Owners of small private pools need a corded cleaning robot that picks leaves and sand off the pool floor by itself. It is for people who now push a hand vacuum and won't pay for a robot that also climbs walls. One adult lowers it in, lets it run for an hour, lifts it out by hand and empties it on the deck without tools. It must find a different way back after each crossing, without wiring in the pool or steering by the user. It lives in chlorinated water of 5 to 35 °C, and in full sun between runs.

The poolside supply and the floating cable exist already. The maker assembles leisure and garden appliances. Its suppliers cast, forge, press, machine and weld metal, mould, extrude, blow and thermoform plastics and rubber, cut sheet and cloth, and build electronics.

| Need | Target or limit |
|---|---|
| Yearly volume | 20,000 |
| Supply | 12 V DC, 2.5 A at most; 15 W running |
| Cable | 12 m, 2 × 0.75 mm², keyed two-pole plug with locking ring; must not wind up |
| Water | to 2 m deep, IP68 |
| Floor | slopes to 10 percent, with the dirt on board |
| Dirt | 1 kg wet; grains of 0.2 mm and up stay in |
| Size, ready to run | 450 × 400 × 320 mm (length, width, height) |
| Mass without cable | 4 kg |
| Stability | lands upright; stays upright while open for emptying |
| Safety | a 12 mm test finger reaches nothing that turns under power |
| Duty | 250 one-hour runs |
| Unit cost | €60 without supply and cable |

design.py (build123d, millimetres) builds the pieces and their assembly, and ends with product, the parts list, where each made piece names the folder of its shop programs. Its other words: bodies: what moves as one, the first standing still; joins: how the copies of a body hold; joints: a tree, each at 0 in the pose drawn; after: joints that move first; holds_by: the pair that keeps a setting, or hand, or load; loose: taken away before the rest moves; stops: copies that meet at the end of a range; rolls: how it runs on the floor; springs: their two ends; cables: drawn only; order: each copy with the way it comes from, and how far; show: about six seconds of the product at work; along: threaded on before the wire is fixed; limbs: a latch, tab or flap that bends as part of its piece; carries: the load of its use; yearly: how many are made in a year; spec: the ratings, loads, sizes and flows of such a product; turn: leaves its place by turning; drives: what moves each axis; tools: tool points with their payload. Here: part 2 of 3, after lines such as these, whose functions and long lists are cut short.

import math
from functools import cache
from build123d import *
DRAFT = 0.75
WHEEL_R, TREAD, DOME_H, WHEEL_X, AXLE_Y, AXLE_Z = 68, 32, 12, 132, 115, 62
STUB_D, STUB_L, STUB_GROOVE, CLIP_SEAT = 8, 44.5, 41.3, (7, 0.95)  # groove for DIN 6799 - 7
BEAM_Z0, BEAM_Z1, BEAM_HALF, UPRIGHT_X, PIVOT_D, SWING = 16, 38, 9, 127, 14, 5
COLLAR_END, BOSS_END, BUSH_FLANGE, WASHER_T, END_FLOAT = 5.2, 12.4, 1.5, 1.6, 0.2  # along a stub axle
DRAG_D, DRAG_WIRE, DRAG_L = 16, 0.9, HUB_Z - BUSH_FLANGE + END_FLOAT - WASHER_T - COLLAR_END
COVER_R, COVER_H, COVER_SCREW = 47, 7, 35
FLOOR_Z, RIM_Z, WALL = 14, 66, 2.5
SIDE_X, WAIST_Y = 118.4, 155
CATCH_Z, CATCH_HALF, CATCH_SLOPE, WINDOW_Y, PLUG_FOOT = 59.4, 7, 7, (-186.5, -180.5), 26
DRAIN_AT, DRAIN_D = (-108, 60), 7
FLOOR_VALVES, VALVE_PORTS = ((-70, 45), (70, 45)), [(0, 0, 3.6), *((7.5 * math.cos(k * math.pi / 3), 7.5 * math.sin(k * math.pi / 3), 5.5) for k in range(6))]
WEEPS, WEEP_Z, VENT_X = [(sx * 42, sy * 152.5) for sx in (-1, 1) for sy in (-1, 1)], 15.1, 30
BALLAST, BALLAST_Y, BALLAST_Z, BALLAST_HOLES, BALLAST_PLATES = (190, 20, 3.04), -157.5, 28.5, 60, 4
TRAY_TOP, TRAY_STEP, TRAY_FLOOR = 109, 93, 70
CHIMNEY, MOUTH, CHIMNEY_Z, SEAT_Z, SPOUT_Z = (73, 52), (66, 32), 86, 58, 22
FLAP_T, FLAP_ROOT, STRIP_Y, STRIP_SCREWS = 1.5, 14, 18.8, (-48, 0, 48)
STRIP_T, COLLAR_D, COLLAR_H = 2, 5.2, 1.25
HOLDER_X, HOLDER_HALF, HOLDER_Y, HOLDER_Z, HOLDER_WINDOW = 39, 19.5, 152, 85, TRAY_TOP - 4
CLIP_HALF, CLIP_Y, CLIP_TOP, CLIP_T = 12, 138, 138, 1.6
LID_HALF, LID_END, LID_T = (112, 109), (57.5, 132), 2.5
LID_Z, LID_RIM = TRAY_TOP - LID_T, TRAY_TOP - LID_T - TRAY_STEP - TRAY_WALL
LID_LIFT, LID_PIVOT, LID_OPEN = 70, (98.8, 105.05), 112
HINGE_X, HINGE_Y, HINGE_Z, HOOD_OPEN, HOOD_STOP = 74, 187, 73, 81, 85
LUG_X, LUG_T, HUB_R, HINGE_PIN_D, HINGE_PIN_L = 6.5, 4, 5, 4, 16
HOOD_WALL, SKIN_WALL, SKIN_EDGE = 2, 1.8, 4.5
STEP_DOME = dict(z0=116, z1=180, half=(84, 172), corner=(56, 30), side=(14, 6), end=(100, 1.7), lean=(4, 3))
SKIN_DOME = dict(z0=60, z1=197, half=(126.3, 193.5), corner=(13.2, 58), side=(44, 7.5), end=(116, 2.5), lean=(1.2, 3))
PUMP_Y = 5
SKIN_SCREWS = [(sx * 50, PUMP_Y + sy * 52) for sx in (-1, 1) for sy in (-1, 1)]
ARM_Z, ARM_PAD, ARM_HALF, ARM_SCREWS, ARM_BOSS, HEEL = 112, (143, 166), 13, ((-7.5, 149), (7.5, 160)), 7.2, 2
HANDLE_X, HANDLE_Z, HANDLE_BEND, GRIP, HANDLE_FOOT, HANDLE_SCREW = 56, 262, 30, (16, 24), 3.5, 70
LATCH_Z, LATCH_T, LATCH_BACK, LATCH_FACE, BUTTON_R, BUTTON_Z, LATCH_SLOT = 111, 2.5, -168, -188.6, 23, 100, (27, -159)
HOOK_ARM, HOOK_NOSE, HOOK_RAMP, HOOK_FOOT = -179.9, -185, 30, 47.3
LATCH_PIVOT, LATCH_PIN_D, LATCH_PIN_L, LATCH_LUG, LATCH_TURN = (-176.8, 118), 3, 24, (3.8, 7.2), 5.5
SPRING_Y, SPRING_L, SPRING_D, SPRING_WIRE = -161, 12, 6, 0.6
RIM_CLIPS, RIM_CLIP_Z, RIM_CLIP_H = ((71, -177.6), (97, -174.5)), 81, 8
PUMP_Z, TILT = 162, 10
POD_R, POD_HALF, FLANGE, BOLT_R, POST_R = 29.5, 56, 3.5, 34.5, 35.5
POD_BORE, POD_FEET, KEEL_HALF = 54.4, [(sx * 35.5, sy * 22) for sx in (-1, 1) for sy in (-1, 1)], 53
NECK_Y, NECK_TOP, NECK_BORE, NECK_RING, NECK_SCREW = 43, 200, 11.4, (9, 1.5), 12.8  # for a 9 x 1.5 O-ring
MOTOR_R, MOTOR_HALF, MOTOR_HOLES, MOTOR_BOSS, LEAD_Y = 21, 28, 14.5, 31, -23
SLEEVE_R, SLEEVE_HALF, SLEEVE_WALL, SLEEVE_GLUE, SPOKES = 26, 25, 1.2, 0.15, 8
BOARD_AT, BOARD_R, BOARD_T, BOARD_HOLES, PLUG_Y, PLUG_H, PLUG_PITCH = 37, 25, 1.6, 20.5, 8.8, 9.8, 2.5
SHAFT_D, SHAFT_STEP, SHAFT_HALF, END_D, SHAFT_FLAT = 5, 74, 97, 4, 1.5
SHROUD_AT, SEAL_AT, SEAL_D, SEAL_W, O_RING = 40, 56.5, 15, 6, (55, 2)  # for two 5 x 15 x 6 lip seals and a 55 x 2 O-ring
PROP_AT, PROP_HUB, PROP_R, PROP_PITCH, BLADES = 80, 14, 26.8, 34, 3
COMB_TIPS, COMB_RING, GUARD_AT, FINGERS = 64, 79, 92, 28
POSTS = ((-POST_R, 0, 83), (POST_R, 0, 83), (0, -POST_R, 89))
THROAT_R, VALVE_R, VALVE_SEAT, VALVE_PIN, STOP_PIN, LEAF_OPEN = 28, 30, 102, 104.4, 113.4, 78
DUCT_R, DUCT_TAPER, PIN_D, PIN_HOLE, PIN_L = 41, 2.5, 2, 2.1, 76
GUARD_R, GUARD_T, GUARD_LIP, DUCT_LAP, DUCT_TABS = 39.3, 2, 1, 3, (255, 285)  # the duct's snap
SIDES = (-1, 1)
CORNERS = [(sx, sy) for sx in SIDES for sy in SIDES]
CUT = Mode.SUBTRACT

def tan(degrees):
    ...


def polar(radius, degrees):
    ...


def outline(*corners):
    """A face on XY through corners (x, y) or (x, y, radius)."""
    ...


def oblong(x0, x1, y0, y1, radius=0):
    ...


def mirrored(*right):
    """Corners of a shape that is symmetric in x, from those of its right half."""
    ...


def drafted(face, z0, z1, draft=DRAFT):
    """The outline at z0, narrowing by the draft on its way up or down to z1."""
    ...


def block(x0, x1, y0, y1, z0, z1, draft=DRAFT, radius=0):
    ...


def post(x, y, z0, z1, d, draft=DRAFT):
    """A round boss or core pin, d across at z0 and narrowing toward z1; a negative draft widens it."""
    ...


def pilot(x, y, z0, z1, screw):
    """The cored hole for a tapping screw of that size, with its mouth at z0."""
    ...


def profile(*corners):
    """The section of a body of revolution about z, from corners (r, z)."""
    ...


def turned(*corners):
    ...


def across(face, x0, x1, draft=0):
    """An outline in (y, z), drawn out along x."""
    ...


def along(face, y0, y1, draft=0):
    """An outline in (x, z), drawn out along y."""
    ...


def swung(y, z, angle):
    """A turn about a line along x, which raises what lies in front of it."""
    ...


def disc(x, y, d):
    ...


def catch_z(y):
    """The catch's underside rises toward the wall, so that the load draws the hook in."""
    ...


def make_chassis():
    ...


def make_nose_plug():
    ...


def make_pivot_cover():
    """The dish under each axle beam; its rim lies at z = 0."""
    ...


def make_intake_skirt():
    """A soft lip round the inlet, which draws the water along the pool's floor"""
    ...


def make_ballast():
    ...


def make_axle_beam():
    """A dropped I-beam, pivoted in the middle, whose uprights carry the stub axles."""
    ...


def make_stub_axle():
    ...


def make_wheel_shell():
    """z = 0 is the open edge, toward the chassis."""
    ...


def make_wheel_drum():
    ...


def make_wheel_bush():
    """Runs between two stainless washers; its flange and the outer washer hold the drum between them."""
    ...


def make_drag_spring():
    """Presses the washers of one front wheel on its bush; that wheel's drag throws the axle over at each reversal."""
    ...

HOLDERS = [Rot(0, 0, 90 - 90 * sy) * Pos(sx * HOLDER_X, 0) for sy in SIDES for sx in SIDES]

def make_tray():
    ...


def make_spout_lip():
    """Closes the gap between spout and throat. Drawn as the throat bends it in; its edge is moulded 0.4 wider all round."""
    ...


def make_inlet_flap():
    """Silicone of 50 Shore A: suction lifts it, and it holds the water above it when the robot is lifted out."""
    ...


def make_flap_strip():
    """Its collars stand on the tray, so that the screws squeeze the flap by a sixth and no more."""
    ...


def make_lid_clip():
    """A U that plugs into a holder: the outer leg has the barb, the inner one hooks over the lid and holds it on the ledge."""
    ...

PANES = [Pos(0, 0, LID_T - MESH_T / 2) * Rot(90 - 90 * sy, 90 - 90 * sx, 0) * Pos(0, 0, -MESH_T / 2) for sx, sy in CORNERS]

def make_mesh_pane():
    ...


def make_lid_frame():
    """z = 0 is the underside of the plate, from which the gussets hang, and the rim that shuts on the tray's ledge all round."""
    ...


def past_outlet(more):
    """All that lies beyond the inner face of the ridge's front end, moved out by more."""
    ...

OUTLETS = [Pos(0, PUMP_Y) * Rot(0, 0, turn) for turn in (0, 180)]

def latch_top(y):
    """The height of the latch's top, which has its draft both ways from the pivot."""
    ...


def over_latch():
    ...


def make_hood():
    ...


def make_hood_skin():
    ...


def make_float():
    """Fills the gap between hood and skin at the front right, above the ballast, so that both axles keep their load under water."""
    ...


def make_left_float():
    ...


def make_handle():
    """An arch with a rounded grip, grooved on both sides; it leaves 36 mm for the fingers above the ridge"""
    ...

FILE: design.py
@cache
def make_hinge_arm():
    """A web on a pad; its heel lands on the chassis when the hood is open, and holds the bare arm there for the hood to be set on."""
    def heel(back, down):
        """A point that lies so far behind and below the pin at the stop."""
        c, s = polar(1, HOOD_STOP)
        return HINGE_Y + back * c + down * s, HINGE_Z + back * s - down * c
    with BuildPart() as arm:
        web = outline((ARM_PAD[0] + 1, ARM_Z - 1), (ARM_PAD[0] + 1, ARM_Z - 5), (161, ARM_Z - 17, 15), (HINGE_Y - 13, HINGE_Z + 1, 6), (HINGE_Y - 3, HINGE_Z - 2.5), heel(HEEL, 3), heel(HEEL, 11),
                      (*heel(HEEL + 4, 11), 1.5), (*heel(HEEL + 8, 0), 6), (HINGE_Y - 8, HINGE_Z + 12, 3), (HINGE_Y - 13, ARM_Z - 16, 20), (ARM_PAD[1] - 1, ARM_Z - 1))
        for s in SIDES:
            add([across(web, 0, s * 2.2, 0.5), across(oblong(*ARM_PAD, ARM_Z - 3, ARM_Z), 0, s * ARM_HALF, 0.5)])
            add(Plane.YZ * post(HINGE_Y, HINGE_Z, 0, s * (LUG_X - LUG_T / 2 - 0.3), 2 * HUB_R))
        add(across(disc(HINGE_Y, HINGE_Z, HINGE_PIN_D + 0.25), -6, 6), mode=CUT)
        # Two sockets take the ends of the hood's bosses, and locate the arm before it is screwed
        for x, y in ARM_SCREWS:
            add(post(x, y, ARM_Z - 1, ARM_Z + 1.8, ARM_BOSS + 3.4, 2))
            add([post(x, y, ARM_Z, ARM_Z + 2, ARM_BOSS + 0.1, -15), post(x, y, ARM_Z - 4, ARM_Z + 1, 3.9, 0)], mode=CUT)
    return arm.part


def latch_slots():
    """Part the plate's wings from the barrel."""
    return [along(oblong(s * BUTTON_R, s * LATCH_SLOT[0], LATCH_Z - 1, LATCH_Z + LATCH_T + 1), LATCH_SLOT[1], LATCH_BACK - 8, -0.6) for s in SIDES]


def barrel(wall):
    """The latch's button, or the room in it; its face leans like the hood's nose."""
    r = BUTTON_R - wall
    body = along(outline(*mirrored((r, LATCH_Z - r, r - 0.5), (r, LATCH_Z if wall else LATCH_Z + LATCH_T + 1))), LATCH_BACK, LATCH_FACE - 5, 0.6)
    return body - Pos(0, LATCH_FACE + wall, BUTTON_Z) * Rot(78, 0, 0) * block(-40, 40, -40, 40, 0, 20, 0)


def hook_pocket():
    """The hollow in the back of the latch's hook."""
    low, high, floor = HOOK_FOOT + 2.2, LATCH_Z - BUTTON_R - 1, HOOK_ARM + 2.4
    side = outline((LATCH_BACK + 1, low - 1), (floor + 1, low - 1), (floor - 3.5, CATCH_Z - 3.2), (floor, CATCH_Z - 3), (floor, high + 1), (LATCH_BACK + 1, high + 1))
    return across(side, -9, 9) & along(oblong(2.2 - CATCH_HALF, CATCH_HALF - 2.2, low, high, 1), LATCH_BACK + 0.5, floor - 6, 0.6)


def hook_notch(side):
    """The throat of the hook, whose floor slopes like the catch and stands 0.5 below it."""
    floor = [(y, catch_z(y) - 0.5) for y in (HOOK_NOSE - 2, HOOK_ARM)]
    return across(outline(*floor, (HOOK_ARM, CATCH_Z + 6), (HOOK_NOSE - 2, CATCH_Z + 6)), 0, side * 70, -0.5)


@cache
def make_latch():
    """A barrel-shaped button under an oval plate, with the hook below it. It rocks on a pin through two lugs on its top."""
    back, belly, (pivot_y, pivot_z) = LATCH_BACK, LATCH_Z - BUTTON_R, LATCH_PIVOT
    with BuildPart() as latch:
        with BuildSketch(Plane.XY.offset(LATCH_Z)):
            with BuildLine():
                ThreePointArc((-42, -160.5), (0, -149), (42, -160.5))
                ThreePointArc((42, -160.5), (46.5, back), (40, -173.5))
                Line((40, -173.5), (-40, -173.5))
                ThreePointArc((-40, -173.5), (-46.5, back), (-42, -160.5))
            make_face()
        extrude(amount=LATCH_T)
        add(across(outline((-140, 0), *((y, LATCH_Z + abs(y - back) * tan(0.6)) for y in (-140, back, -180)), (-180, 0)), -60, 60), mode=CUT)
        add(latch_slots(), mode=CUT)
        add(barrel(0))
        add(over_latch(), mode=CUT)
        knee = CATCH_Z - 1
        side = outline((back, belly + 2), (back, HOOK_FOOT), (HOOK_NOSE + (knee - HOOK_FOOT) * tan(HOOK_RAMP), HOOK_FOOT), (HOOK_NOSE, knee),
                       (HOOK_NOSE, CATCH_Z + 1), (HOOK_ARM, CATCH_Z + 1), (HOOK_ARM, belly + 2))
        add(across(side, -9, 9) & along(oblong(-CATCH_HALF, CATCH_HALF, HOOK_FOOT, LATCH_Z), back, HOOK_NOSE, 0.6))
        add([barrel(2), hook_pocket(), *(hook_notch(s) for s in SIDES)], mode=CUT)

        # The lugs run out as two ribs, between which the spring stands
        top, low = pivot_z + 3.2, LATCH_Z + 1
        lug = across(outline((pivot_y - 3.6, low), (SPRING_Y + 2, low), (SPRING_Y + 2, low + 2.4), (pivot_y + 3.6, low + 2.8), (pivot_y + 3.2, top, 3), (pivot_y - 3.2, top, 3)), -9, 9)
        add([lug & along(oblong(s * LATCH_LUG[0], s * LATCH_LUG[1], LATCH_Z, top + 1), pivot_y, y, 0.6) for s in SIDES for y in (-185, -150)])
        add(across(disc(*LATCH_PIVOT, LATCH_PIN_D - 0.06), -9, 9), mode=CUT)
    return latch.part


@cache
def make_latch_spring():
    with BuildPart() as spring:
        Cylinder(SPRING_D / 2, SPRING_L, align=(Align.CENTER, Align.CENTER, Align.MIN))
        Hole(SPRING_D / 2 - SPRING_WIRE)
    return spring.part


@cache
def make_rim_clip():
    section = outline((-2.5, -4.5), (-0.88, -4.5), (-0.88, 3.1), (0.88, 3.1), (0.88, 1.2), (2.1, -2), (1, -4.5), (2.6, -4.5), (3.7, -2), (2.4, 2), (3.2, 3.2), (3.2, 4.8), (-2.5, 4.8))
    with BuildPart() as clip:
        add([drafted(section, 0, s * RIM_CLIP_H / 2, 0.6) for s in SIDES])
    return clip.part


# ---------------------------------------------------------------- pump

BOLTS = [polar(BOLT_R, 45 + 90 * k) for k in range(4)]


def flange_plan():
    return outline(*((*polar(r, 45 * k), c) for k, (r, c) in enumerate([(33.5, 30), (40.6, 6)] * 4)))


def pod_bores():
    """The front and the rear room of the pod tube, parted by the motor's bulkhead."""
    front = Plane.XZ * post(0, 0, POD_HALF, -MOTOR_HALF, POD_BORE, 0.5)
    rear = Plane.XZ * post(0, 0, -POD_HALF, -MOTOR_HALF - 3, POD_BORE, 0.5)
    return front, rear


@cache
def make_pod_tube():
    """Lies along y about the shaft, with the swivel's neck on top."""
    with BuildPart() as tube:
        add(along(disc(0, 0, 2 * POD_R), -POD_HALF, POD_HALF))
        backs = [(POD_HALF - FLANGE - (BOLTS[0][1] - abs(z)) * tan(0.6), z) for z in (-45, 0, 45)]
        flange = along(flange_plan(), POD_HALF, POD_HALF - 2 * FLANGE) & across(outline(*backs, (70, 45), (70, -45)), -50, 50)
        with PolarLocations(0, 2):
            add(flange)
        add([block(s * 27, x + s * 5, y - 6, y + 6, -1.5, 1.5, 0, 2) for x, y in POD_FEET for s in [math.copysign(1, x)]])
        neck = NECK_TOP - PUMP_Z
        add([post(0, NECK_Y, neck, 20, NECK_BORE + 5.6, -1), *(post(s * NECK_SCREW, NECK_Y, neck, 20, 7.2, -1) for s in SIDES),
             block(-NECK_SCREW, NECK_SCREW, NECK_Y - 2, NECK_Y + 2, neck, 20, -1)])
        add(block(-1.3, 1.3, -KEEL_HALF, KEEL_HALF, 1 - POD_R, TRAY_TOP + 0.3 - PUMP_Z, 0.7))  # a keel that holds lid and tray down
        front, rear = pod_bores()
        add([front, rear - [Plane.XZ * post(s * BOARD_HOLES, 0, -BOARD_AT, -MOTOR_HALF, 6, -DRAFT) for s in SIDES]], mode=CUT)
        # Through the bulkhead: the motor's pilot and screws, and a slot that passes its plug
        holes = [disc(0, 0, 17.6), *(disc(0, s * MOTOR_HOLES, 4.4) for s in SIDES), oblong(-4.5, 4.5, LEAD_Y - 2.9, LEAD_Y + 3.1, 1.5)]
        add([along(hole, MOTOR_HALF - 1, MOTOR_HALF + 4) for hole in holes], mode=CUT)
        add([Plane.XZ * pilot(s * BOARD_HOLES, 0, -BOARD_AT, 0.5 - MOTOR_HALF, 2.9) for s in SIDES], mode=CUT)
        add([along(disc(x, z, 3.4), s * (POD_HALF - 4), s * POD_HALF) for x, z in BOLTS for s in SIDES], mode=CUT)
        add([post(x, y, -2, 2, 3.9, 0) for x, y in POD_FEET], mode=CUT)
        add([post(0, NECK_Y, neck, 24, NECK_BORE + 0.08, 0.5), post(0, NECK_Y, neck, neck - 2, NECK_BORE + 1.2, 25)], mode=CUT)
        add([pilot(s * NECK_SCREW, NECK_Y, neck, neck - 11, 3.5) for s in SIDES], mode=CUT)
    return tube.part


def sleeve_section():
    """A ring with spokes whose tips are glued on the motor's can with epoxy; the leads run between two of them."""
    spokes = [Rot(0, 0, (k + 0.5) * 360 / SPOKES) * oblong(0, SLEEVE_R, -1.1, 1.1) for k in range(SPOKES)]
    with BuildSketch() as section:
        Circle(SLEEVE_R - SLEEVE_WALL)
        add(spokes, mode=CUT)
        Circle(MOTOR_R + SLEEVE_GLUE)
        fillet(section.vertices().filter_by(lambda v: abs(v.Y) > 0.1), 0.4)
    return (disc(0, 0, 2 * SLEEVE_R) - section.sketch).face()


@cache
def make_heat_sleeve():
    """Carries the motor's 6 W of loss across the air in the pod to its wetted wall"""
    with BuildPart() as sleeve:
        extrude(sleeve_section(), SLEEVE_HALF, both=True)
    return sleeve.part


@cache
def make_pod_cap():
    """Holds two lip seals with grease between them, and shrouds the shaft from the leads; its posts carry the comb guard."""
    face, top, spigot, crown, seat = POD_HALF, POD_HALF + FLANGE, POD_BORE / 2 - 0.25, SEAL_AT + 2 * SEAL_W + 0.5, SEAL_D / 2
    with BuildPart() as cap:
        add(drafted(flange_plan(), face, top, 1))
        add([drafted(outline((0, -4.2), (POST_R + 4.2, -4.2, 4), (POST_R + 4.2, 4.2, 4), (0, 4.2)), face, top, 1).rotate(Axis.Z, a) for a in (0, 180, 270)])
        add([post(x, y, z, top, 6.8, -0.6) for x, y, z in POSTS])
        revolve(profile((0, face - 3), (spigot - 0.6, face - 3), (spigot, face - 2.4), (spigot, top), (25, top), (22, top + 5, 5), (11.5, crown, 2), (0, crown)))
        revolve(profile((0, face - 4), (spigot - 2.3, face - 4), (spigot - 2.5, face + 1.2), (22.6, top - 0.5), (20.4, top + 3, 3), (10.4, crown - 2.7), (10.1, SEAL_AT - 2), (0, SEAL_AT - 2)), mode=CUT)
        add(post(0, 0, SEAL_AT - 2, SHROUD_AT, 10.2))
        # Crush ribs centre the spigot, and with it the seals on the shaft
        add([post(*polar(POD_BORE / 2 - 0.57, 30 + 60 * k), face, face - 2.2, 1.2, 3) for k in range(6)])
        revolve(profile((0, SHROUD_AT), (3.9, SHROUD_AT), (3.3, SHROUD_AT + 1), (3.1, SEAL_AT), (seat - 0.08, SEAL_AT), (seat + 0.03, crown - 0.5), (seat + 0.5, crown), (0, crown)), mode=CUT)
        bore, cord = O_RING[0] / 2, O_RING[1]
        revolve(profile((bore, face), (bore + 1.25 * cord, face), (bore + 1.25 * cord, face + 0.8 * cord), (bore, face + 0.8 * cord)), mode=CUT)
        add([post(x, y, face, top + 1, 3.4, 0) for x, y in BOLTS], mode=CUT)
        for x, y, z in POSTS:
            add([pilot(x, y, z, z - 9, 2.9), post(x, y, face, z - 10.5, 3.6, 0.6)], mode=CUT)
    return cap.part


def blade_chords():
    """Radius, half chord and half rise of a blade's sections, at a constant pitch."""
    return [(r, c, min(c * PROP_PITCH / (2 * math.pi * r), 5)) for r, c in ((3.5, 3), (10, 6.4), (17, 10), (23, 11.5), (28, 9))]


def behind_blades():
    """The room between the blades and the hub's inner end."""
    middle, foot = PROP_AT + PROP_HUB / 2, PROP_AT - 1
    sections = [Wire.make_polygon([(r, -c - 0.3, foot), (r, c + 0.3, foot), (r, c + 0.3, middle + h * (1 + 0.3 / c)), (r, -c - 0.3, middle - h * (1 + 0.3 / c))])
                for r, c, h in blade_chords()]
    return [Rot(0, 0, k * 360 / BLADES) * Solid.make_loft(sections) for k in range(BLADES)]


@cache
def make_propeller():
    middle, top = PROP_AT + PROP_HUB / 2, PROP_AT + PROP_HUB
    sections = [Wire.make_polygon([(r, -c, middle - h - 0.6), (r, 0, middle - 1.1), (r, c, middle + h - 0.6), (r, c, middle + h + 0.6), (r, 0, middle + 1.1), (r, -c, middle - h + 0.6)])
                for r, c, h in blade_chords()]
    with BuildPart() as propeller:
        with PolarLocations(0, BLADES):
            add(Solid.make_loft(sections))
        add(post(0, 0, PROP_AT, top, 2 * PROP_R, 0), mode=Mode.INTERSECT)
        # The hub's draft turns round behind each blade
        add([post(0, 0, PROP_AT, top, 10.4) - behind_blades(), post(0, 0, top, PROP_AT, 9.9)])
        keyed = (disc(0, 0, END_D + 0.2) - oblong(-3, 3, SHAFT_FLAT + 0.1, 4)).face()
        add([drafted(keyed, z, middle, 0.6) for z in (PROP_AT, top)], mode=CUT)
    return propeller.part


def oblique(z):
    """The frame of the duct, which rises toward its outlet, where it crosses the shaft at z."""
    return Pos(0, 0, z) * Rot(-TILT, 0, 0)


def beyond(z):
    return oblique(z) * block(-70, 70, -70, 70, 0, 80, 0)


def valve_pin_holes():
    return [along(disc(0, z, PIN_HOLE), s * 27, s * 34) for z in (VALVE_PIN, STOP_PIN) for s in SIDES]


@cache
def make_comb_guard():
    """The ring round the propeller, with a comb at its intake and the valve's seat at its outlet."""
    end, plate = STOP_PIN + 3, GUARD_AT - GUARD_T
    taken = {round(math.degrees(math.atan2(y, x)) * FINGERS / 360) % FINGERS for x, y, _ in POSTS}
    with BuildPart() as guard:
        for k in sorted(set(range(FINGERS)) - taken):
            root = plate + 1 - 32 * math.sin(2 * math.pi * k / FINGERS) * tan(TILT)
            tip = max(root - plate - 1 + COMB_TIPS, POD_HALF + FLANGE + 3.5)
            add(Rot(0, 0, k * 360 / FINGERS) * block(29.6, 34, -1.45, 1.45, root, tip, 0.6))
        add(post(0, 0, VALVE_SEAT, 70, 61.6, 0.6) & (beyond(COMB_RING) - beyond(GUARD_AT)))
        add(post(0, 0, 80, end, 2 * VALVE_R + 4.9) & beyond(plate + 1))
        add(oblique(GUARD_AT) * turned((0, -GUARD_T), (GUARD_R - 1.2, -GUARD_T), (GUARD_R - 0.9, -GUARD_LIP), (GUARD_R - 0.2, -GUARD_LIP), (GUARD_R, 0), (0, 0)))
        for x, y, z in POSTS:
            web = Rot(0, 0, math.degrees(math.atan2(y, x))) * block(29.3, POST_R, -4.6, 4.6, 102, z - 2)
            add([post(x, y, z - 2, 102, 9.4, -0.6) - beyond(GUARD_AT), web - beyond(GUARD_AT - 0.5)])
        add([post(0, 0, VALVE_SEAT, 60, 2 * THROAT_R, -0.6), post(0, 0, VALVE_SEAT, end, 2 * VALVE_R, -DRAFT)], mode=CUT)
        add(block(-3.4, 3.4, -29, 29, VALVE_SEAT, VALVE_SEAT - 2.6, 2))
        for x, y, z in POSTS:
            add([post(x, y, z, z - 3, 7, -2), post(x, y, z, z + 3, 3.2, 0), post(x, y, z + 2.5, 104, 6, -0.6)], mode=CUT)
        add(valve_pin_holes(), mode=CUT)
    return guard.part


# From the pump's frame at one end to the shut hood's
PUMP_ENDS = [end * Pos(0, 0, PUMP_Z) * Rot(90, 0, 0) for end in OUTLETS]


def duct_end():
    """All that lies past the ridge's end, in the duct's frame."""
    return (PUMP_ENDS[0] * oblique(GUARD_AT)).inverse() * OUTLETS[0] * past_outlet(-0.4)


def duct_keys():
    """Notches in the duct's lap, which the guard's three screw bosses fill and so clock it."""
    return [Rot(0, 0, math.degrees(math.atan2(y, x))) * block(36, 46, -4.4, 4.4, -DUCT_LAP - 0.1, 0, 3) for x, y, _ in POSTS]


@cache
def make_duct():
    """A converging nozzle that laps the guard's flange and snaps under its lip with three beads; two tabs release it."""
    far, bore = DUCT_R - 90 * tan(DUCT_TAPER), GUARD_R + 0.2
    rim = DUCT_R + DUCT_LAP * tan(DUCT_TAPER)
    tip, land = GUARD_R - 0.55, -GUARD_LIP - 0.08
    bead = turned((bore + 0.5, land + 0.5), (bore, land + 0.5), (GUARD_R - 0.15, land), (tip, land), (tip, land - 0.4), (bore, -DUCT_LAP), (bore + 0.5, -DUCT_LAP))
    tab = turned((bore, -DUCT_LAP), (bore + 0.15, -8), (rim - 0.15, -8), (rim, -DUCT_LAP))
    with BuildPart() as duct:
        add(post(0, 0, -DUCT_LAP, 90, 2 * rim, DUCT_TAPER))
        add(Solid.make_loft([Wire.make_circle(r, Plane((0, y, z))) for r, y, z in ((6, 4.5 - rim, -DUCT_LAP), (5.5, 4.3 - far, 90))], ruled=True))
        revolve(profile((0, -DUCT_LAP), (bore, -DUCT_LAP), (bore, 0), (DUCT_R - 2.3, 0), (far - 2, 90), (0, 90)), mode=CUT)
        add([duct_end(), *duct_keys()], mode=CUT)
        add([Rot(0, 0, turn) * (bead & block(30, 45, -2.4, 2.4, 0, -9, 1)) for turn in (90, *DUCT_TABS)])
        add([Rot(0, 0, turn) * (tab & block(30, 45, -2.6, 2.6, 0, -9, 1)) for turn in DUCT_TABS])
    return duct.part


KNUCKLES = ((16, 23), (-15.5, -8.5))


@cache
def make_valve_leaf():
    """Half of the outlet valve; its pin runs along y through the origin."""
    seat = VALVE_SEAT - VALVE_PIN
    with BuildPart() as leaf:
        add(post(0, 0, seat, seat + 1.6, 2 * VALVE_R - 1, 0) & block(2.5, 40, -40, 40, -5, 5, 0))
        for y0, y1 in KNUCKLES:
            add(along(outline((0, -2.2), (5, seat + 0.2), (5, seat + 1.6), (1.2, 1.8), (0, 0)), y0, y1).fuse(along(disc(0, 0, 4.4), y0, y1)))
        add(block(6.5, 11, -3, 3, seat + 1, (STOP_PIN - VALVE_PIN) * math.cos(math.radians(LEAF_OPEN)) - PIN_D / 2, 2))
        add(along(disc(0, 0, PIN_D + 0.25), -30, 30), mode=CUT)
    return leaf.part


@cache
def make_valve_pin():
    """Slides through the guard, and is long enough for the duct to shut it in at both ends."""
    with BuildPart() as pin:
        Cylinder(PIN_D / 2, PIN_L)
    return pin.part


BOARD_CUTOUTS = [(0, 0, 10), (0, -24, 7)]


@cache
def make_driver_board():
    with BuildPart() as board:
        with BuildSketch():
            Circle(BOARD_R)
            add([disc(*hole) for hole in BOARD_CUTOUTS] + [disc(s * BOARD_HOLES, 0, 3.2) for s in SIDES], mode=CUT)
        extrude(amount=BOARD_T)
    return board.part


# ---------------------------------------------------------------- bought parts

@cache
def make_screw(d, length, head, high, point):
    """A pan head screw with a cross recess; point: the length of its tip."""
    with BuildPart() as screw:
        tip = 0.1 * d if point > 1 else d / 2 - point
        revolve(profile((0, -length), (tip, -length), (d / 2, point - length), (d / 2, 0), (head / 2, 0), (head / 2, high, high / 2), (0, high)))
        with BuildSketch(Plane.XY.offset(high)):
            Rectangle(head * 0.55, d / 4)
            Rectangle(d / 4, head * 0.55)
        extrude(amount=-high * 0.6, mode=CUT)
    return screw.part


def make_tapping_screw(d, length):
    return make_screw(d, length, round(1.9 * d, 1), round(0.83 * d, 1), 0.8 * d)


@cache
def make_ring(bore, outside, width):
    with BuildPart() as ring:
        revolve(profile((bore / 2, 0), (outside / 2, 0), (outside / 2, width), (bore / 2, width)))
    return ring.part


@cache
def make_e_clip(groove, outside, thick):
    with BuildPart() as clip:
        with BuildSketch():
            Circle(outside / 2)
            Circle(groove / 2, mode=CUT)
            Polygon((0.42 * groove, 0), (0.42 * groove, 0.3 * groove), (0.55 * groove, outside), (-0.55 * groove, outside), (-0.42 * groove, 0.3 * groove), (-0.42 * groove, 0), align=None, mode=CUT)
        extrude(amount=thick)
    return clip.part


@cache
def make_lock_nut():
    with BuildPart() as nut:
        with BuildSketch():
            RegularPolygon(2.75, 6, major_radius=False)
        extrude(amount=2.4)
        add(post(0, 0, 2.4, 4, 5.2, 14))
        Hole(1.5)
    return nut.part


@cache
def make_dowel(d, length):
    with BuildPart() as pin:
        revolve(profile((0, 0), (0.4 * d, 0), (d / 2, 0.1 * d), (d / 2, length - 0.1 * d), (0.4 * d, length), (0, length)))
    return pin.part


@cache
def make_o_ring(bore, cord):
    with BuildPart() as ring:
        Torus((bore + cord) / 2, cord / 2)
    return ring.part


@cache
def make_lip_seal():
    """Its lip faces the water, at z = 6; its rubber case is oversize for a 15 mm seat."""
    with BuildPart() as seal:
        revolve(profile((3.2, 0), (7.3, 0), (7.62, 0.8), (7.62, 6), (6.2, 6), (6.2, 1.6), (4.4, 1.6), (4.4, 5.2), (3, 5.2), (2.5, 4.4), (2.5, 3.8)))
    return seal.part


@cache
def make_floor_valve():
    """Empties the tub when the robot is lifted out; suction shuts it. z = 0 is the floor's underside."""
    with BuildPart() as valve:
        revolve(profile((0, -2.2), (4, -2), (13, -0.5), (13, 0), (11.5, 0), (4, -0.9), (1.8, -0.9), (1.8, WALL + 0.05), (2.5, WALL + 0.05), (1, WALL + 3), (0, WALL + 3)))
    return valve.part


@cache
def make_drain_valve():
    """Lets water out through a wall; suction shuts it. z = 0 is the wall's inner face."""
    with BuildPart() as valve:
        revolve(profile((1.5, -1.4), (5.5, -1.4, 0.8), (5.5, -0.05), (3.5, -0.05), (3.5, WALL + 0.05), (4.1, WALL + 0.05), (2.5, WALL + 2.4), (0, WALL + 2.4), (0, WALL + 1.6), (1.5, WALL)))
    return valve.part


@cache
def make_motor_stator():
    """Can, magnets, brushes and both ball bearings. Its face at +z has the 775 pattern: a 17.5 pilot and two M4 holes 29 apart."""
    bore = SHAFT_D / 2 + 0.03
    half = [(13.5, 21), (bore, 21), (bore, MOTOR_BOSS), (8.45, MOTOR_BOSS), (8.75, MOTOR_BOSS - 0.3), (8.75, MOTOR_HALF), (MOTOR_R, MOTOR_HALF, 1.5)]
    with BuildPart() as stator:
        revolve(profile(*half, *((c[0], -c[1], *c[2:]) for c in reversed(half))))
        add([post(0, s * MOTOR_HOLES, MOTOR_HALF, MOTOR_HALF - 6.2, 4, 0) for s in SIDES], mode=CUT)
        add([block(s * 2.2 - 1.4, s * 2.2 + 1.4, -15.3, -14.7, -MOTOR_HALF, -MOTOR_HALF - 5, 0) for s in SIDES])
    return stator.part


SHAFT_GROOVE, GROOVE_D, GROOVE_W = PROP_AT + PROP_HUB + 0.05, 3.2, 0.7  # for DIN 6799 - 3.2


@cache
def make_motor_armature():
    """Wound on its shaft. The ends step down by a cone, so that the seals pass flat and groove untouched."""
    r, end = SHAFT_D / 2, END_D / 2
    groove = [(end, SHAFT_GROOVE), (GROOVE_D / 2, SHAFT_GROOVE), (GROOVE_D / 2, SHAFT_GROOVE + GROOVE_W), (end, SHAFT_GROOVE + GROOVE_W)]
    half = [(13, 20), (4, 20), (4, 20.9), (r, 20.9), (r, SHAFT_STEP), (end, SHAFT_STEP + 2), *groove, (end, SHAFT_HALF - 0.4), (end - 0.4, SHAFT_HALF), (0, SHAFT_HALF)]
    with BuildPart() as armature:
        revolve(profile(*half, *((x, -z) for x, z in reversed(half))))
        add([block(-3, 3, SHAFT_FLAT, 4, s * PROP_AT, s * SHAFT_HALF, 0) for s in SIDES], mode=CUT)
    return armature.part


SWIVEL_FLANGE, SWIVEL_SPIGOT, SWIVEL_GROOVE = 3, 9, 4.5


@cache
def make_swivel_body():
    """The fixed half of the cable swivel, with a flange for two screws and an O-ring on its spigot; z = 0 is its shoulder."""
    r, root = NECK_BORE / 2 - 0.1, NECK_RING[0] / 2
    groove = [(r, -SWIVEL_GROOVE - 1), (root, -SWIVEL_GROOVE - 1), (root, 1 - SWIVEL_GROOVE), (r, 1 - SWIVEL_GROOVE)]
    with BuildPart() as body:
        revolve(profile((0, -SWIVEL_SPIGOT), (r - 0.5, -SWIVEL_SPIGOT), (r, 0.5 - SWIVEL_SPIGOT), *groove, (r, 0), (9, 0), (9, 26, 1.5), (4.05, 26), (4.05, 14), (5.05, 14), (5.05, 11), (0, 11)))
        add(block(-NECK_SCREW - 4.2, NECK_SCREW + 4.2, -6, 6, 0, SWIVEL_FLANGE, 0, 5))
        add([post(s * NECK_SCREW, 0, 0, SWIVEL_FLANGE, 3.9, 0) for s in SIDES], mode=CUT)
    return body.part


@cache
def make_swivel_socket():
    """The turning half, with the keyed socket and the locking ring for the floating cable."""
    with BuildPart() as socket:
        revolve(profile((0, 11.1), (5, 11.1), (5, 13.9), (4, 13.9), (4, 26.2), (7, 26.2), (7, 33), (9, 33), (9, 44, 1), (5, 44), (5, 36), (0, 36)))
        with PolarLocations(9.4, 12):
            add(post(0, 0, 33, 44, 2, 0), mode=CUT)
        add([post(s * 2, 0, 36, 42, 1.5, 0) for s in SIDES] + [block(-0.8, 0.8, 4, 5.5, 36, 43, 0)])
    return socket.part


@cache
def make_connector(poles):
    """A top-entry header with its plug, which is pushed in along the shaft. The supply's has three poles, so that it can't go into the motor's."""
    half = poles * PLUG_PITCH / 2 + 1.2
    with BuildPart() as connector:
        add([block(-half, half, PLUG_Y - 2.35, PLUG_Y + 3.4, 0, 7, 0), block(0.05 - half, half - 0.05, PLUG_Y - 1.5, PLUG_Y + 2.6, 7, PLUG_H, 0)])
    return connector.part


# ---------------------------------------------------------------- places

def point(frame, *at):
    return [round(v, 3) for v in (frame * Pos(*at)).position]


def way(frame, *direction):
    return [round(v, 5) for v in (frame * Pos(*direction)).position - frame.position]


BODY = Pos(0, 0, WHEEL_R - AXLE_Z)
HOOD = BODY * swung(HINGE_Y, HINGE_Z, HOOD_OPEN)
LID = BODY * swung(*LID_PIVOT, LID_OPEN) * Pos(0, 0, LID_Z)
POD = HOOD * Pos(0, PUMP_Y, PUMP_Z)
ENDS = [HOOD * end for end in PUMP_ENDS]
BOARD = ENDS[1] * Pos(0, 0, BOARD_AT)
PLUGS = [BOARD * Pos(0, 0, BOARD_T) * Rot(0, 0, turn) for turn in (0, 180)]
SWIVEL = HOOD * Pos(0, PUMP_Y + NECK_Y, NECK_TOP)
LEAVES = [end * Pos(0, 0, VALVE_PIN) * Rot(0, 0, turn) for end in ENDS for turn in (0, 180)]
WHEEL_TURNS = {(-1, -1): 34, (1, -1): 32, (-1, 1): 21, (1, 1): 10}
WHEELS = [BODY * Pos(sx * WHEEL_X, sy * AXLE_Y, AXLE_Z) * Rot(turn, 0, 0) * Rot(0, 90 * sx, 0) for (sx, sy), turn in WHEEL_TURNS.items()]
HUBS = [WHEELS[0] * Pos(0, 0, END_FLOAT), *WHEELS[1:]]
STUB_AT = UPRIGHT_X - 0.5 - WHEEL_X
INNER_WASHERS = [WHEELS[0] * Pos(0, 0, COLLAR_END + DRAG_L), *(at * Pos(0, 0, BOSS_END) for at in WHEELS[1:])]
OUTER_WASHERS = [at * Pos(0, 0, STUB_AT + STUB_GROOVE - WASHER_T) for at in WHEELS]
DOWN = Rot(180, 0, 0)
DRAINS = [*(BODY * Pos(s * (SIDE_X - WALL + (DRAIN_AT[1] - FLOOR_Z + 4) * tan(0.65)), *DRAIN_AT) * Rot(0, s * 90.65, 0) for s in SIDES),
          *(BODY * Pos(x, y, WEEP_Z + WALL) * DOWN for x, y in WEEPS)]
SPRING = HOOD * Pos(0, SPRING_Y, latch_top(SPRING_Y))

if __name__ == "__main__":
    assembly = Compound(children=[
        BODY * make_chassis(),  # Chassis-1
        BODY * make_nose_plug(),  # Nose plug-1
        *[at * make_drain_valve() for at in DRAINS],  # Drain valve
        BODY * make_intake_skirt(),  # Intake skirt-1
        *[BODY * Pos(x, y, FLOOR_Z) * make_floor_valve() for x, y in FLOOR_VALVES],  # Floor valve
        *[BODY * Pos(0, BALLAST_Y, BALLAST_Z + k * BALLAST[2]) * make_ballast() for k in range(BALLAST_PLATES)],  # Ballast plate
        *[BODY * Pos(s * BALLAST_HOLES, BALLAST_Y, BALLAST_Z + BALLAST_PLATES * BALLAST[2]) * make_tapping_screw(3.5, 22) for s in SIDES],  # Ballast screw
        *[BODY * Pos(0, s * AXLE_Y) * make_axle_beam() for s in SIDES],  # Axle beam
        *[BODY * Pos(0, s * AXLE_Y, FLOOR_Z) * make_pivot_cover() for s in SIDES],  # Pivot cover
        *[BODY * Pos(0, s * AXLE_Y + t * COVER_SCREW, FLOOR_Z - 2.2) * DOWN * make_tapping_screw(3.5, 13) for s, t in CORNERS],  # Cover screw

        *[at * Pos(0, 0, STUB_AT) * make_stub_axle() for at in WHEELS],  # Stub axle
        *[at * make_wheel_bush() for at in HUBS],  # Wheel bush
        *[at * make_wheel_drum() for at in HUBS],  # Wheel drum
        *[at * make_ring(8.4, 16, WASHER_T) for at in OUTER_WASHERS + INNER_WASHERS],  # Wheel washer
        WHEELS[0] * Pos(0, 0, COLLAR_END) * make_drag_spring(),  # Drag spring-1
        *[at * Pos(0, 0, STUB_AT + STUB_GROOVE + 0.02) * make_e_clip(CLIP_SEAT[0], 14, 0.9) for at in WHEELS],  # Wheel clip
        *[at * make_wheel_shell() for at in HUBS],  # Wheel shell
        BODY * make_tray(),  # Tray-1
        BODY * make_spout_lip(),  # Spout lip-1
        BODY * Pos(0, 0, SEAT_Z) * make_inlet_flap(),  # Inlet flap-1
        BODY * Pos(0, 0, SEAT_Z + COLLAR_H) * make_flap_strip(),  # Flap strip-1
        *[BODY * Pos(x, STRIP_Y, SEAT_Z + COLLAR_H + STRIP_T) * make_tapping_screw(2.9, 9.5) for x in STRIP_SCREWS],  # Strip screw
        *[BODY * at * make_lid_clip() for at in HOLDERS],  # Lid clip
        LID * make_lid_frame(),  # Lid frame-1
        *[LID * at * make_mesh_pane() for at in PANES],  # Mesh pane
        HOOD * make_hood(),  # Hood-1
        HOOD * make_float(),  # Float-1
        HOOD * make_left_float(),  # Left float-1
        HOOD * make_hood_skin(),  # Hood skin-1
        *[HOOD * Pos(x, y, STEP_DOME["z1"] - HOOD_WALL) * DOWN * make_tapping_screw(3.5, 13) for x, y in SKIN_SCREWS],  # Skin screw
        HOOD * make_handle(),  # Handle-1
        *[HOOD * Pos(s * HANDLE_SCREW, 0, SKIN_DOME["z1"] + HANDLE_FOOT) * make_tapping_screw(4.2, 13) for s in SIDES],  # Handle screw
        *[HOOD * Pos(s * HINGE_X, 0) * make_hinge_arm() for s in SIDES],  # Hinge arm
        *[HOOD * Pos(s * HINGE_X + x, y, ARM_Z - 2.95) * DOWN * make_tapping_screw(3.5, 13) for s in SIDES for x, y in ARM_SCREWS],  # Arm screw
        *[BODY * Pos(s * (HINGE_X + LUG_X + LUG_T / 2), HINGE_Y, HINGE_Z) * Rot(0, -90 * s, 0) * make_dowel(HINGE_PIN_D, HINGE_PIN_L) for s in SIDES],  # Hinge pin
        HOOD * make_latch(),  # Latch-1
        SPRING * make_latch_spring(),  # Latch spring-1
        HOOD * Pos(-LATCH_PIN_L / 2, *LATCH_PIVOT) * Rot(0, 90, 0) * make_dowel(LATCH_PIN_D, LATCH_PIN_L),  # Latch pin-1
        *[HOOD * Pos(x, y, RIM_CLIP_Z) * Rot(0, turn, 0) * make_rim_clip() for (x, y), turn in zip(RIM_CLIPS, (180, 0))],  # Rim clip
        POD * make_pod_tube(),  # Pod tube-1
        *[POD * Pos(x, y, -1.5) * DOWN * make_tapping_screw(3.5, 13) for x, y in POD_FEET],  # Pod screw
        ENDS[1] * make_motor_stator(),  # Motor stator-1
        ENDS[1] * make_motor_armature(),  # Motor armature-1
        *[ENDS[1] * Pos(0, s * MOTOR_HOLES, MOTOR_HALF + 3) * make_screw(4, 8, 8, 3.1, 0.45) for s in SIDES],  # Motor screw
        ENDS[1] * make_heat_sleeve(),  # Heat sleeve-1
        BOARD * make_driver_board(),  # Driver board-1
        PLUGS[0] * make_connector(3),  # Supply connector-1
        PLUGS[1] * make_connector(2),  # Connector-1
        *[BOARD * Pos(s * BOARD_HOLES, 0, BOARD_T) * make_tapping_screw(2.9, 9.5) for s in SIDES],  # Board screw
        SWIVEL * make_swivel_body(),  # Swivel body-1
        SWIVEL * make_swivel_socket(),  # Swivel socket-1
        SWIVEL * Pos(0, 0, -SWIVEL_GROOVE) * make_o_ring(*NECK_RING),  # Swivel ring-1
        *[SWIVEL * Pos(s * NECK_SCREW, 0, SWIVEL_FLANGE) * make_tapping_screw(3.5, 13) for s in SIDES],  # Swivel screw
        *[end * make_pod_cap() for end in ENDS],  # Pod cap
        *[end * Pos(0, 0, POD_HALF + 0.8) * make_o_ring(*O_RING) for end in ENDS],  # O-ring
        *[end * Pos(0, 0, SEAL_AT + k * SEAL_W) * make_lip_seal() for end in ENDS for k in (0, 1)],  # Lip seal
        *[end * Pos(x, y, POD_HALF + FLANGE) * make_screw(3, 12, 5.6, 2.4, 0.3) for end in ENDS for x, y in BOLTS],  # Cap screw
        *[end * Pos(x, y, POD_HALF - FLANGE) * DOWN * Rot(0, 0, 15 * math.copysign(1, x * y)) * make_lock_nut() for end in ENDS for x, y in BOLTS],  # Cap nut
        *[end * make_propeller() for end in ENDS],  # Propeller
        *[end * Pos(0, 0, SHAFT_GROOVE + 0.02) * make_e_clip(GROOVE_D, 7, 0.6) for end in ENDS],  # Propeller clip
        *[end * make_comb_guard() for end in ENDS],  # Comb guard
        *[end * Pos(x, y, z + 2.5) * make_tapping_screw(2.9, 9.5) for end in ENDS for x, y, z in POSTS],  # Guard screw
        *[at * make_valve_leaf() for at in LEAVES],  # Valve leaf
        *[end * Pos(0, (z - GUARD_AT) * tan(TILT) - 0.3, z) * Rot(90, 0, 0) * make_valve_pin() for end in ENDS for z in (VALVE_PIN, STOP_PIN)],  # Valve pin
        *[end * oblique(GUARD_AT) * make_duct() for end in ENDS],  # Duct
    ])


# ---------------------------------------------------------------- product

def made(name, material, finish):
    return {name: {"folder": name.lower().replace(" ", "_"), "material": material, "finish": finish}}


def screws(size, *names, finish="stainless steel"):
    return {name: {"bought": size, "material": "stainless steel 316", "finish": finish} for name in names}


def copies(name, *numbers):
    return [f"{name}-{n}" for n in numbers]


def put(what, frame, direction, travel):
    return {"put": [what] if isinstance(what, str) else what, "from": way(frame, *direction), "travel": travel}


def route(what, frame, *moves):
    return {"put": what, "path": [way(frame, *move) for move in moves]}


TEAL, PALE, GREY, BLACK = "#0088a0 plastic", "#dcdcda plastic", "#c2c6c6 plastic", "#1c1c1e plastic"
UP, UNDER = (0, 0, 1), (0, 0, -1)
FOUR, BOTH = (1, 2, 3, 4), (1, 2)
WHEEL_NAMES = ("front left wheel", "front right wheel", "rear left wheel", "rear right wheel")
LEAF_NAMES = ("front leaf 1", "front leaf 2", "rear leaf 1", "rear leaf 2")
CLIP_NAMES = ("front clip 1", "front clip 2", "rear clip 1", "rear clip 2")
CLIP_BEND = 7
CONNECTORS = ["Supply connector-1", "Connector-1"]
MOTOR = "permanent-magnet DC motor 12 V 15 W 2500 rpm, 42 x 56, ball bearings, double shaft 5 mm of hardened stainless steel with flats, leads with XH plug"
SWIVEL_UNIT = "two-pole slip-ring cable swivel IP68 24 V 5 A with flange, keyed socket and leads with three-pole XH plug"


def wheel_steps(n):
    at = WHEELS[n - 1]
    return [put(f"Stub axle-{n}", at, UNDER, 55), *([put("Drag spring-1", at, UP, 40)] if n == 1 else []), put(f"Wheel washer-{n + 4}", at, UP, 35),
            {"group": f"hub {n}", "steps": [{"put": [f"Wheel drum-{n}"]}, put(f"Wheel bush-{n}", at, UNDER, 40)]},
            put(f"@hub {n}", at, UP, 45), put(f"Wheel washer-{n}", at, UP, 10), put(f"Wheel clip-{n}", at, (0, -1, 0), 14), put(f"Wheel shell-{n}", at, UP, 50)]


def pump_end_steps(n):
    end, four, three = ENDS[n - 1], range(4 * n - 3, 4 * n + 1), range(3 * n - 2, 3 * n + 1)
    cap = [{"put": [f"Pod cap-{n}"]}, put(f"Lip seal-{2 * n - 1}", end, UP, 35), put(f"Lip seal-{2 * n}", end, UP, 30), put(f"O-ring-{n}", end, UNDER, 25)]
    return [{"group": f"cap {n}", "steps": cap}, put(f"@cap {n}", end, UP, 65),
            put(copies("Cap screw", *four), end, UP, 25),
            route(copies("Cap nut", *four[:2]), end, (0, 0, -8), (0, 40, 0)), route(copies("Cap nut", *four[2:]), end, (0, 0, -8), (0, -40, 0)),
            put(f"Propeller-{n}", end, UP, 25), put(f"Propeller clip-{n}", end, (0, -1, 0), 9),
            put(f"Comb guard-{n}", end, UP, 45), put(copies("Guard screw", *three), end, UP, 45),
            put(f"Valve leaf-{2 * n - 1}", end, UP, 20), put(f"Valve leaf-{2 * n}", end, UP, 20), put(copies("Valve pin", 2 * n - 1, 2 * n), end, (0, 1, 0), 80),
            put(f"Duct-{n}", end * oblique(0), UP, 45)]


def lead(colour, *stations):
    return {"d": 1.6, "finish": f"{colour} plastic", "through": [["hood", point(frame, *at), way(frame, *heading)] for frame, at, heading in stations]}


PLUG_TOP, PLUG_LEAD = BOARD_AT + BOARD_T + PLUG_H, PLUG_Y + 0.5


def supply_lead(colour, x):
    """Arches from the swivel's spigot down into J1: red, the plus, to pin 1, and black to pin 3."""
    return lead(colour, (ENDS[1], (x, NECK_TOP - PUMP_Z - SWIVEL_SPIGOT, NECK_Y), (0, -1, 0)), (ENDS[1], (x, PLUG_LEAD + 12, PLUG_TOP + 1), UP),
                (ENDS[1], (x, PLUG_LEAD + 6, PLUG_TOP + 7), (0, -1, 0)), (ENDS[1], (x, PLUG_LEAD, PLUG_TOP), UNDER))


def motor_lead(colour, x):
    """Arches from J2 over the board's edge, and runs through bulkhead and heat sleeve to the brushes."""
    return lead(colour, (ENDS[1], (x, -PLUG_LEAD, PLUG_TOP), UP), (ENDS[1], (x, (LEAD_Y - PLUG_LEAD) / 2, PLUG_TOP + 7), (0, -1, 0)), (ENDS[1], (x, LEAD_Y, PLUG_TOP), UNDER),
                (ENDS[1], (x, LEAD_Y, MOTOR_HALF - 3), UNDER), (ENDS[1], (2 * x, LEAD_Y, 2 - MOTOR_HALF), UNDER), (ENDS[1], (2 * x, -15.3, -MOTOR_HALF - 4), (0, 1, 0)))


product = {
    "name": "Jet-driven pool floor cleaner",
    "yearly": 20000,
    "pieces": {
        **made("Chassis", "ASA", TEAL), **made("Nose plug", "ASA", "#b4b7ba plastic"), **made("Pivot cover", "ASA", TEAL), **made("Intake skirt", "TPE", "black rubber"),
        **made("Ballast plate", "stainless steel 316", "stainless steel"), **made("Axle beam", "PP-GF30", BLACK), **made("Stub axle", "stainless steel 316", "stainless steel"),
        **made("Wheel bush", "acetal (POM)", "white plastic"), **made("Wheel drum", "PP", BLACK), **made("Wheel shell", "PP", PALE),
        **made("Drag spring", "stainless steel 316", "stainless steel"),
        **made("Tray", "PP", GREY), **made("Spout lip", "TPE", "black rubber"), **made("Inlet flap", "silicone", "#e8e8e4 rubber"), **made("Flap strip", "PP", GREY), **made("Lid clip", "acetal (POM)", "#e81c24 plastic"),
        # The panes are polyester cloth woven with openings of 0.18 mm, drawn as plain clear sheets
        **made("Lid frame", "PP-GF30", "#45464c plastic"), **made("Mesh pane", "fabric", "clear"),
        **made("Hood", "ASA", TEAL), **made("Hood skin", "ASA", "#b0d6e2 plastic"), **made("Handle", "ASA", TEAL),
        **made("Float", "foam", "white foam"), **made("Left float", "foam", "white foam"),
        **made("Hinge arm", "PBT-GF30", "#45464c plastic"), **made("Latch", "acetal (POM)", PALE), **made("Latch spring", "stainless steel 316", "stainless steel"),
        **made("Rim clip", "ASA", "white plastic"),
        **made("Pod tube", "PBT-GF30", BLACK), **made("Pod cap", "PBT-GF30", BLACK), **made("Heat sleeve", "aluminium 6063-T6", "aluminium"),
        **made("Propeller", "acetal (POM)", BLACK), **made("Comb guard", "ABS", PALE), **made("Duct", "ABS", PALE),
        **made("Valve leaf", "PP", GREY), **made("Valve pin", "stainless steel 316", "stainless steel"), **made("Driver board", "FR4", "green plastic"),
        **screws("TAPPING 3.5x13", "Cover screw", "Pod screw", "Arm screw", "Skin screw", "Swivel screw"), **screws("TAPPING 3.5x22", "Ballast screw"),
        **screws("TAPPING 2.9x9.5", "Strip screw", "Guard screw", "Board screw"), **screws("TAPPING 4.2x13", "Handle screw"),
        # The motor screws come with a patch of thread lock, which their standard does not name
        **screws("ISO7045 M4x8", "Motor screw"), **screws("ISO7045 M3x12", "Cap screw"), **screws("ISO10511 M3", "Cap nut"), **screws("ISO2338 4x16", "Hinge pin"),
        **screws("ISO2338 3x24", "Latch pin"), **screws("ISO7089 M8", "Wheel washer"), **screws("DIN6799 7", "Wheel clip"), **screws("DIN6799 3.2", "Propeller clip"),
        "O-ring": {"bought": "ORING 55x2", "material": "rubber EPDM", "finish": "black rubber"},
        "Swivel ring": {"bought": "ORING 9x1.5", "material": "rubber EPDM", "finish": "black rubber"},
        "Lip seal": {"bought": "radial shaft seal 5 x 15 x 6 with stainless spring", "material": "rubber FKM", "finish": "black rubber", "grams": 1.2},
        "Drain valve": {"bought": "snap-in duckbill valve for a 7 mm hole", "material": "rubber EPDM", "finish": "black rubber", "grams": 0.3},
        "Floor valve": {"bought": "umbrella valve 26 mm without preload, for a 3.6 mm hole in a 2.5 mm seat", "material": "silicone", "finish": "black rubber", "grams": 0.6},
        # The motor and the swivel are bought whole, and listed as their standing and their turning half
        "Motor stator": {"bought": MOTOR, "material": "steel", "finish": "zinc steel", "grams": 210,
                         "threads": [{"male": False, "d": 4, "pitch": 0.7, "from": [0, s * MOTOR_HOLES, MOTOR_HALF], "to": [0, s * MOTOR_HOLES, MOTOR_HALF - 6.2]} for s in SIDES]},
        "Motor armature": {"bought": MOTOR, "material": "stainless steel 420", "finish": "stainless steel", "grams": 133},
        "Swivel body": {"bought": SWIVEL_UNIT, "material": "PBT-GF30", "finish": BLACK, "grams": 14},
        "Swivel socket": {"bought": SWIVEL_UNIT, "material": "PBT-GF30", "finish": BLACK, "grams": 8},
        "Connector": {"bought": "JST XH two-pole top-entry header with plug, 3 A", "material": "PA6", "finish": "white plastic", "grams": 0.6},
        "Supply connector": {"bought": "JST XH three-pole top-entry header with plug, 3 A", "material": "PA6", "finish": "white plastic", "grams": 0.8},
    },
    "bodies": {
        "frame": ["Chassis-1"],
        "front axle": ["Axle beam-1", "Drag spring-1", *copies("Wheel washer", 1, 2, 5, 6), *(c for name in ("Stub axle", "Wheel clip") for c in copies(name, *BOTH))],
        **{name: [f"Wheel {part}-{n}" for part in ("shell", "drum", "bush")] for n, name in enumerate(WHEEL_NAMES, 1)},
        "lid": ["Lid frame-1", *copies("Mesh pane", *FOUR)],
        "hood": ["Hood-1", "Hood skin-1", "Float-1", "Left float-1", "Handle-1", "Pod tube-1", "Motor stator-1", "Heat sleeve-1", "Driver board-1", "Swivel body-1", "Swivel ring-1", "Latch spring-1", *CONNECTORS,
                 *(c for name in ("Handle screw", "Hinge arm", "Rim clip", "Motor screw", "Board screw", "Swivel screw", "Pod cap", "O-ring", "Comb guard", "Duct")
                   for c in copies(name, *BOTH)),
                 *(c for name in ("Skin screw", "Arm screw", "Pod screw", "Lip seal", "Valve pin") for c in copies(name, *FOUR)),
                 *copies("Guard screw", *range(1, 7)), *copies("Cap screw", *range(1, 9)), *copies("Cap nut", *range(1, 9))],
        "latch": ["Latch-1", "Latch pin-1"],
        "rotor": ["Motor armature-1", *(c for name in ("Propeller", "Propeller clip") for c in copies(name, *BOTH))],
        **{name: [f"Valve leaf-{n}"] for n, name in enumerate(LEAF_NAMES, 1)},
        "swivel": ["Swivel socket-1"],
    },
    # The tray lifts out while the hood is open; under the shut hood the pod's keel holds it and its lid down
    # The light press of hinge pins and bushes only serves assembly: the hood's notches and the axles' washers shut them in
    "joins": [
        ["Nose plug-1", "Chassis-1", "glue"], ["Intake skirt-1", "Chassis-1", "snap"], ["Tray-1", "Chassis-1", "rests"], ["Spout lip-1", "Tray-1", "overmould"], ["Latch pin-1", "Latch-1", "press"],
        ["Float-1", "Hood-1", "glue"], ["Left float-1", "Hood-1", "glue"], ["Heat sleeve-1", "Motor stator-1", "glue"],
        *([f"Drain valve-{n + 1}", "Chassis-1", "snap"] for n in range(len(DRAINS))),
        *(join for n in FOUR for join in (
            [f"Stub axle-{n}", f"Axle beam-{(n + 1) // 2}", "press"], [f"Wheel bush-{n}", f"Wheel drum-{n}", "press"], [f"Wheel shell-{n}", f"Wheel drum-{n}", "snap"],
            [f"Lid clip-{n}", "Tray-1", "snap"], ["Lid frame-1", f"Mesh pane-{n}", "overmould"], [f"Lip seal-{n}", f"Pod cap-{(n + 1) // 2}", "press"])),
        *(join for n in BOTH for join in (
            [f"Floor valve-{n}", "Chassis-1", "snap"], [f"Hinge pin-{n}", "Chassis-1", "press"], [f"Rim clip-{n}", "Hood-1", "glue"],
            [f"Duct-{n}", f"Comb guard-{n}", "snap"])),
        *([connector, "Driver board-1", "solder"] for connector in CONNECTORS),
    ],
    "joints": [
        {"name": "axle swing", "type": "hinge", "on": "frame", "moves": "front axle", "at": point(BODY, 0, -AXLE_Y, (BEAM_Z0 + BEAM_Z1) / 2), "axis": [0, 0, 1],
         "range": [-SWING, SWING], "holds_by": "load"},
        *({"name": name, "type": "hinge", "on": "front axle" if "front" in name else "frame", "moves": name, "at": point(at, 0, 0, 25), "axis": [1, 0, 0]}
          for name, at in zip(WHEEL_NAMES, WHEELS)),
        {"name": "lid", "type": "turn-slide", "on": "frame", "moves": "lid", "at": point(BODY, 0, *LID_PIVOT), "axis": [0, 0, 1], "about": [-1, 0, 0],
         "range": {"slide": [0, LID_LIFT], "turn": [-LID_OPEN, 0]}, "after": {"lid.slide": LID_LIFT}, "loose": True},
        {"name": "hood", "type": "hinge", "on": "frame", "moves": "hood", "at": point(BODY, 0, HINGE_Y, HINGE_Z), "axis": [-1, 0, 0], "range": [-HOOD_OPEN, HOOD_STOP - HOOD_OPEN],
         "after": {"lid.slide": 0, "lid.turn": -LID_OPEN, "latch": LATCH_TURN}, "holds_by": "posed"},
        {"name": "latch", "type": "hinge", "on": "hood", "moves": "latch", "at": point(HOOD, 0, *LATCH_PIVOT), "axis": [1, 0, 0], "range": [0, LATCH_TURN]},
        {"name": "pump", "type": "hinge", "on": "hood", "moves": "rotor", "at": point(POD, 0, 0, 0), "axis": way(POD, 0, 1, 0)},
        *({"name": name, "type": "hinge", "on": "hood", "moves": name, "at": point(at, 0, 0, 0), "axis": way(at, 0, -1, 0), "range": [0, LEAF_OPEN], "holds_by": "load"}
          for name, at in zip(LEAF_NAMES, LEAVES)),
        {"name": "swivel", "type": "hinge", "on": "hood", "moves": "swivel", "at": point(SWIVEL, 0, 0, 20), "axis": way(SWIVEL, *UP)},
    ],
    "limbs": [
        *({"name": name, "of": f"Lid clip-{n}", "box": [[-CLIP_HALF - 1, LID_END[1] - 3, HOLDER_Z + 4.5], [CLIP_HALF + 1, CLIP_Y + 4, CLIP_TOP + 1]],
           "at": point(BODY * HOLDERS[n - 1], 0, CLIP_Y + CLIP_T / 2, HOLDER_Z + 4.5), "axis": way(HOLDERS[n - 1], -1, 0, 0), "range": [0, CLIP_BEND]} for n, name in enumerate(CLIP_NAMES, 1)),
        {"name": "inlet flap", "of": "Inlet flap-1", "box": [[-60, -17, -1], [60, FLAP_ROOT - 1, 3]], "at": point(BODY, 0, FLAP_ROOT - 1, SEAT_Z + FLAP_T / 2), "axis": [-1, 0, 0], "range": [0, 50]},
    ],
    "stops": [
        *({"joint": "axle swing", "at": s * SWING, "between": ["Axle beam-1", "Chassis-1"]} for s in SIDES),
        {"joint": "lid.slide", "at": 0, "between": ["Lid frame-1", "Tray-1"]},
        {"joint": "hood", "at": -HOOD_OPEN, "between": ["Hood-1", "Chassis-1"]}, {"joint": "hood", "at": HOOD_STOP - HOOD_OPEN, "between": ["Hinge arm-1", "Chassis-1"]},
        *({"joint": "latch", "at": at, "between": ["Latch-1", "Hood-1"]} for at in (0, LATCH_TURN)),
        *({"joint": name, "at": at, "between": [f"Valve leaf-{n}", stop]} for n, name in enumerate(LEAF_NAMES, 1)
          for at, stop in ((0, f"Comb guard-{(n + 1) // 2}"), (LEAF_OPEN, f"Valve pin-{2 * ((n + 1) // 2)}"))),
    ],
    "springs": [{"copy": "Latch spring-1", "from": ["hood", point(SPRING, 0, 0, SPRING_L)], "to": ["latch", point(SPRING, 0, 0, 0)]}],
    # No wheel is driven: the jet pushes the robot along.
    "rolls": {"along": [0, -1, 0], "wheels": [[name, f"Wheel shell-{n}"] for n, name in enumerate(WHEEL_NAMES, 1)]},
    # At the end of 12 m of cable the pump turns at about 2100 rpm, moves 7 m3/h and pushes with 1.8 N; under the skirt the water runs at 0.5 m/s.
    "drives": [{"joint": "pump", "by": ["Motor stator-1", "Motor armature-1"], "rated": 0.04, "peak": 0.07, "speed": 12600}],
    "tools": [{"on": "Tray-1", "at": point(BODY, 0, 0, CHIMNEY_Z), "payload_kg": 1}],
    # 12 V, 2.5 A at most: from the poolside supply, whose switch is the stop, by the floating cable to the swivel, and by two leads to J1 of the driver board.
    # Motor, 1.25 A running and limited to 2.1 A: from the H-bridge U1 by J2 and two leads of AWG 22; the shunt R1 tells the controller of a jam or of dry running.
    # 5 V, 10 mA: from the regulator U2 to the controller U3, which reverses the motor. There is no brake, encoder or other sensor.
    # The poolside supply, the floating cable and the controller's program are left out
    "cables": [supply_lead("red", PLUG_PITCH), supply_lead("black", -PLUG_PITCH), motor_lead("red", 1.1), motor_lead("black", -1.1)],
    "order": [
        {"put": ["Chassis-1"]}, put("Nose plug-1", BODY, UNDER, 35), *(put(f"Drain valve-{n}", at, UNDER, 8) for n, at in enumerate(DRAINS, 1)),
        put(copies("Floor valve", *BOTH), BODY, UNDER, 20), put("Intake skirt-1", BODY, UNDER, 20),
        *(put(f"Ballast plate-{k + 1}", BODY, UP, 130) for k in range(BALLAST_PLATES)), put(copies("Ballast screw", *BOTH), BODY, UP, 130),
        *(step for n in BOTH for step in ({"group": f"axle {n}", "steps": [{"put": [f"Axle beam-{n}"]}, *wheel_steps(2 * n - 1), *wheel_steps(2 * n)]}, put(f"@axle {n}", BODY, UNDER, 130))),
        put(copies("Pivot cover", *BOTH), BODY, UNDER, 25), put(copies("Cover screw", *FOUR), BODY, UNDER, 30),
        {"group": "pump", "steps": [
            {"put": ["Pod tube-1"]},
            {"group": "motor", "steps": [{"put": ["Motor stator-1", "Motor armature-1"]}, put("Heat sleeve-1", ENDS[0], UP, 130)]},
            put("@motor", ENDS[0], UP, 160), put(copies("Motor screw", *BOTH), ENDS[1], UP, 40),
            {"group": "board", "steps": [{"put": ["Driver board-1"]}, put(CONNECTORS, BOARD, UP, 10)]},
            put("@board", ENDS[1], UP, 70), put(copies("Board screw", *BOTH), ENDS[1], UP, 35),
            {"group": "swivel", "steps": [{"put": ["Swivel body-1", "Swivel socket-1"]}, put("Swivel ring-1", HOOD, UNDER, 10)]},
            put("@swivel", HOOD, UP, 20), put(copies("Swivel screw", *BOTH), HOOD, UP, 60),
            *pump_end_steps(1), *pump_end_steps(2)]},
        {"group": "hood", "steps": [
            {"put": ["Hood-1"]}, put("@pump", HOOD, UNDER, 190), put(copies("Pod screw", *FOUR), HOOD, UNDER, 110),
            put("Latch spring-1", HOOD, UNDER, 70), route(["Latch-1"], HOOD, (0, 13, 0), (0, 0, -70)), put("Latch pin-1", HOOD, (1, 0, 0), 120),
            put(copies("Rim clip", *BOTH), HOOD, UNDER, 25), put(["Float-1", "Left float-1"], HOOD, UP, 110),
            # The skin's window is hooked over the button, and its tail is then swung down
            {**route(["Hood skin-1"], HOOD, (0, -4, 0), (0, 0, 180)), "turn": {"at": point(HOOD, 0, -SKIN_DOME["half"][1], RIM_Z + SKIN_EDGE), "axis": [1, 0, 0], "angle": 5}},
            put(copies("Skin screw", *FOUR), HOOD, UNDER, 130),
            put("Handle-1", HOOD, UP, 55), put(copies("Handle screw", *BOTH), HOOD, UP, 75)]},
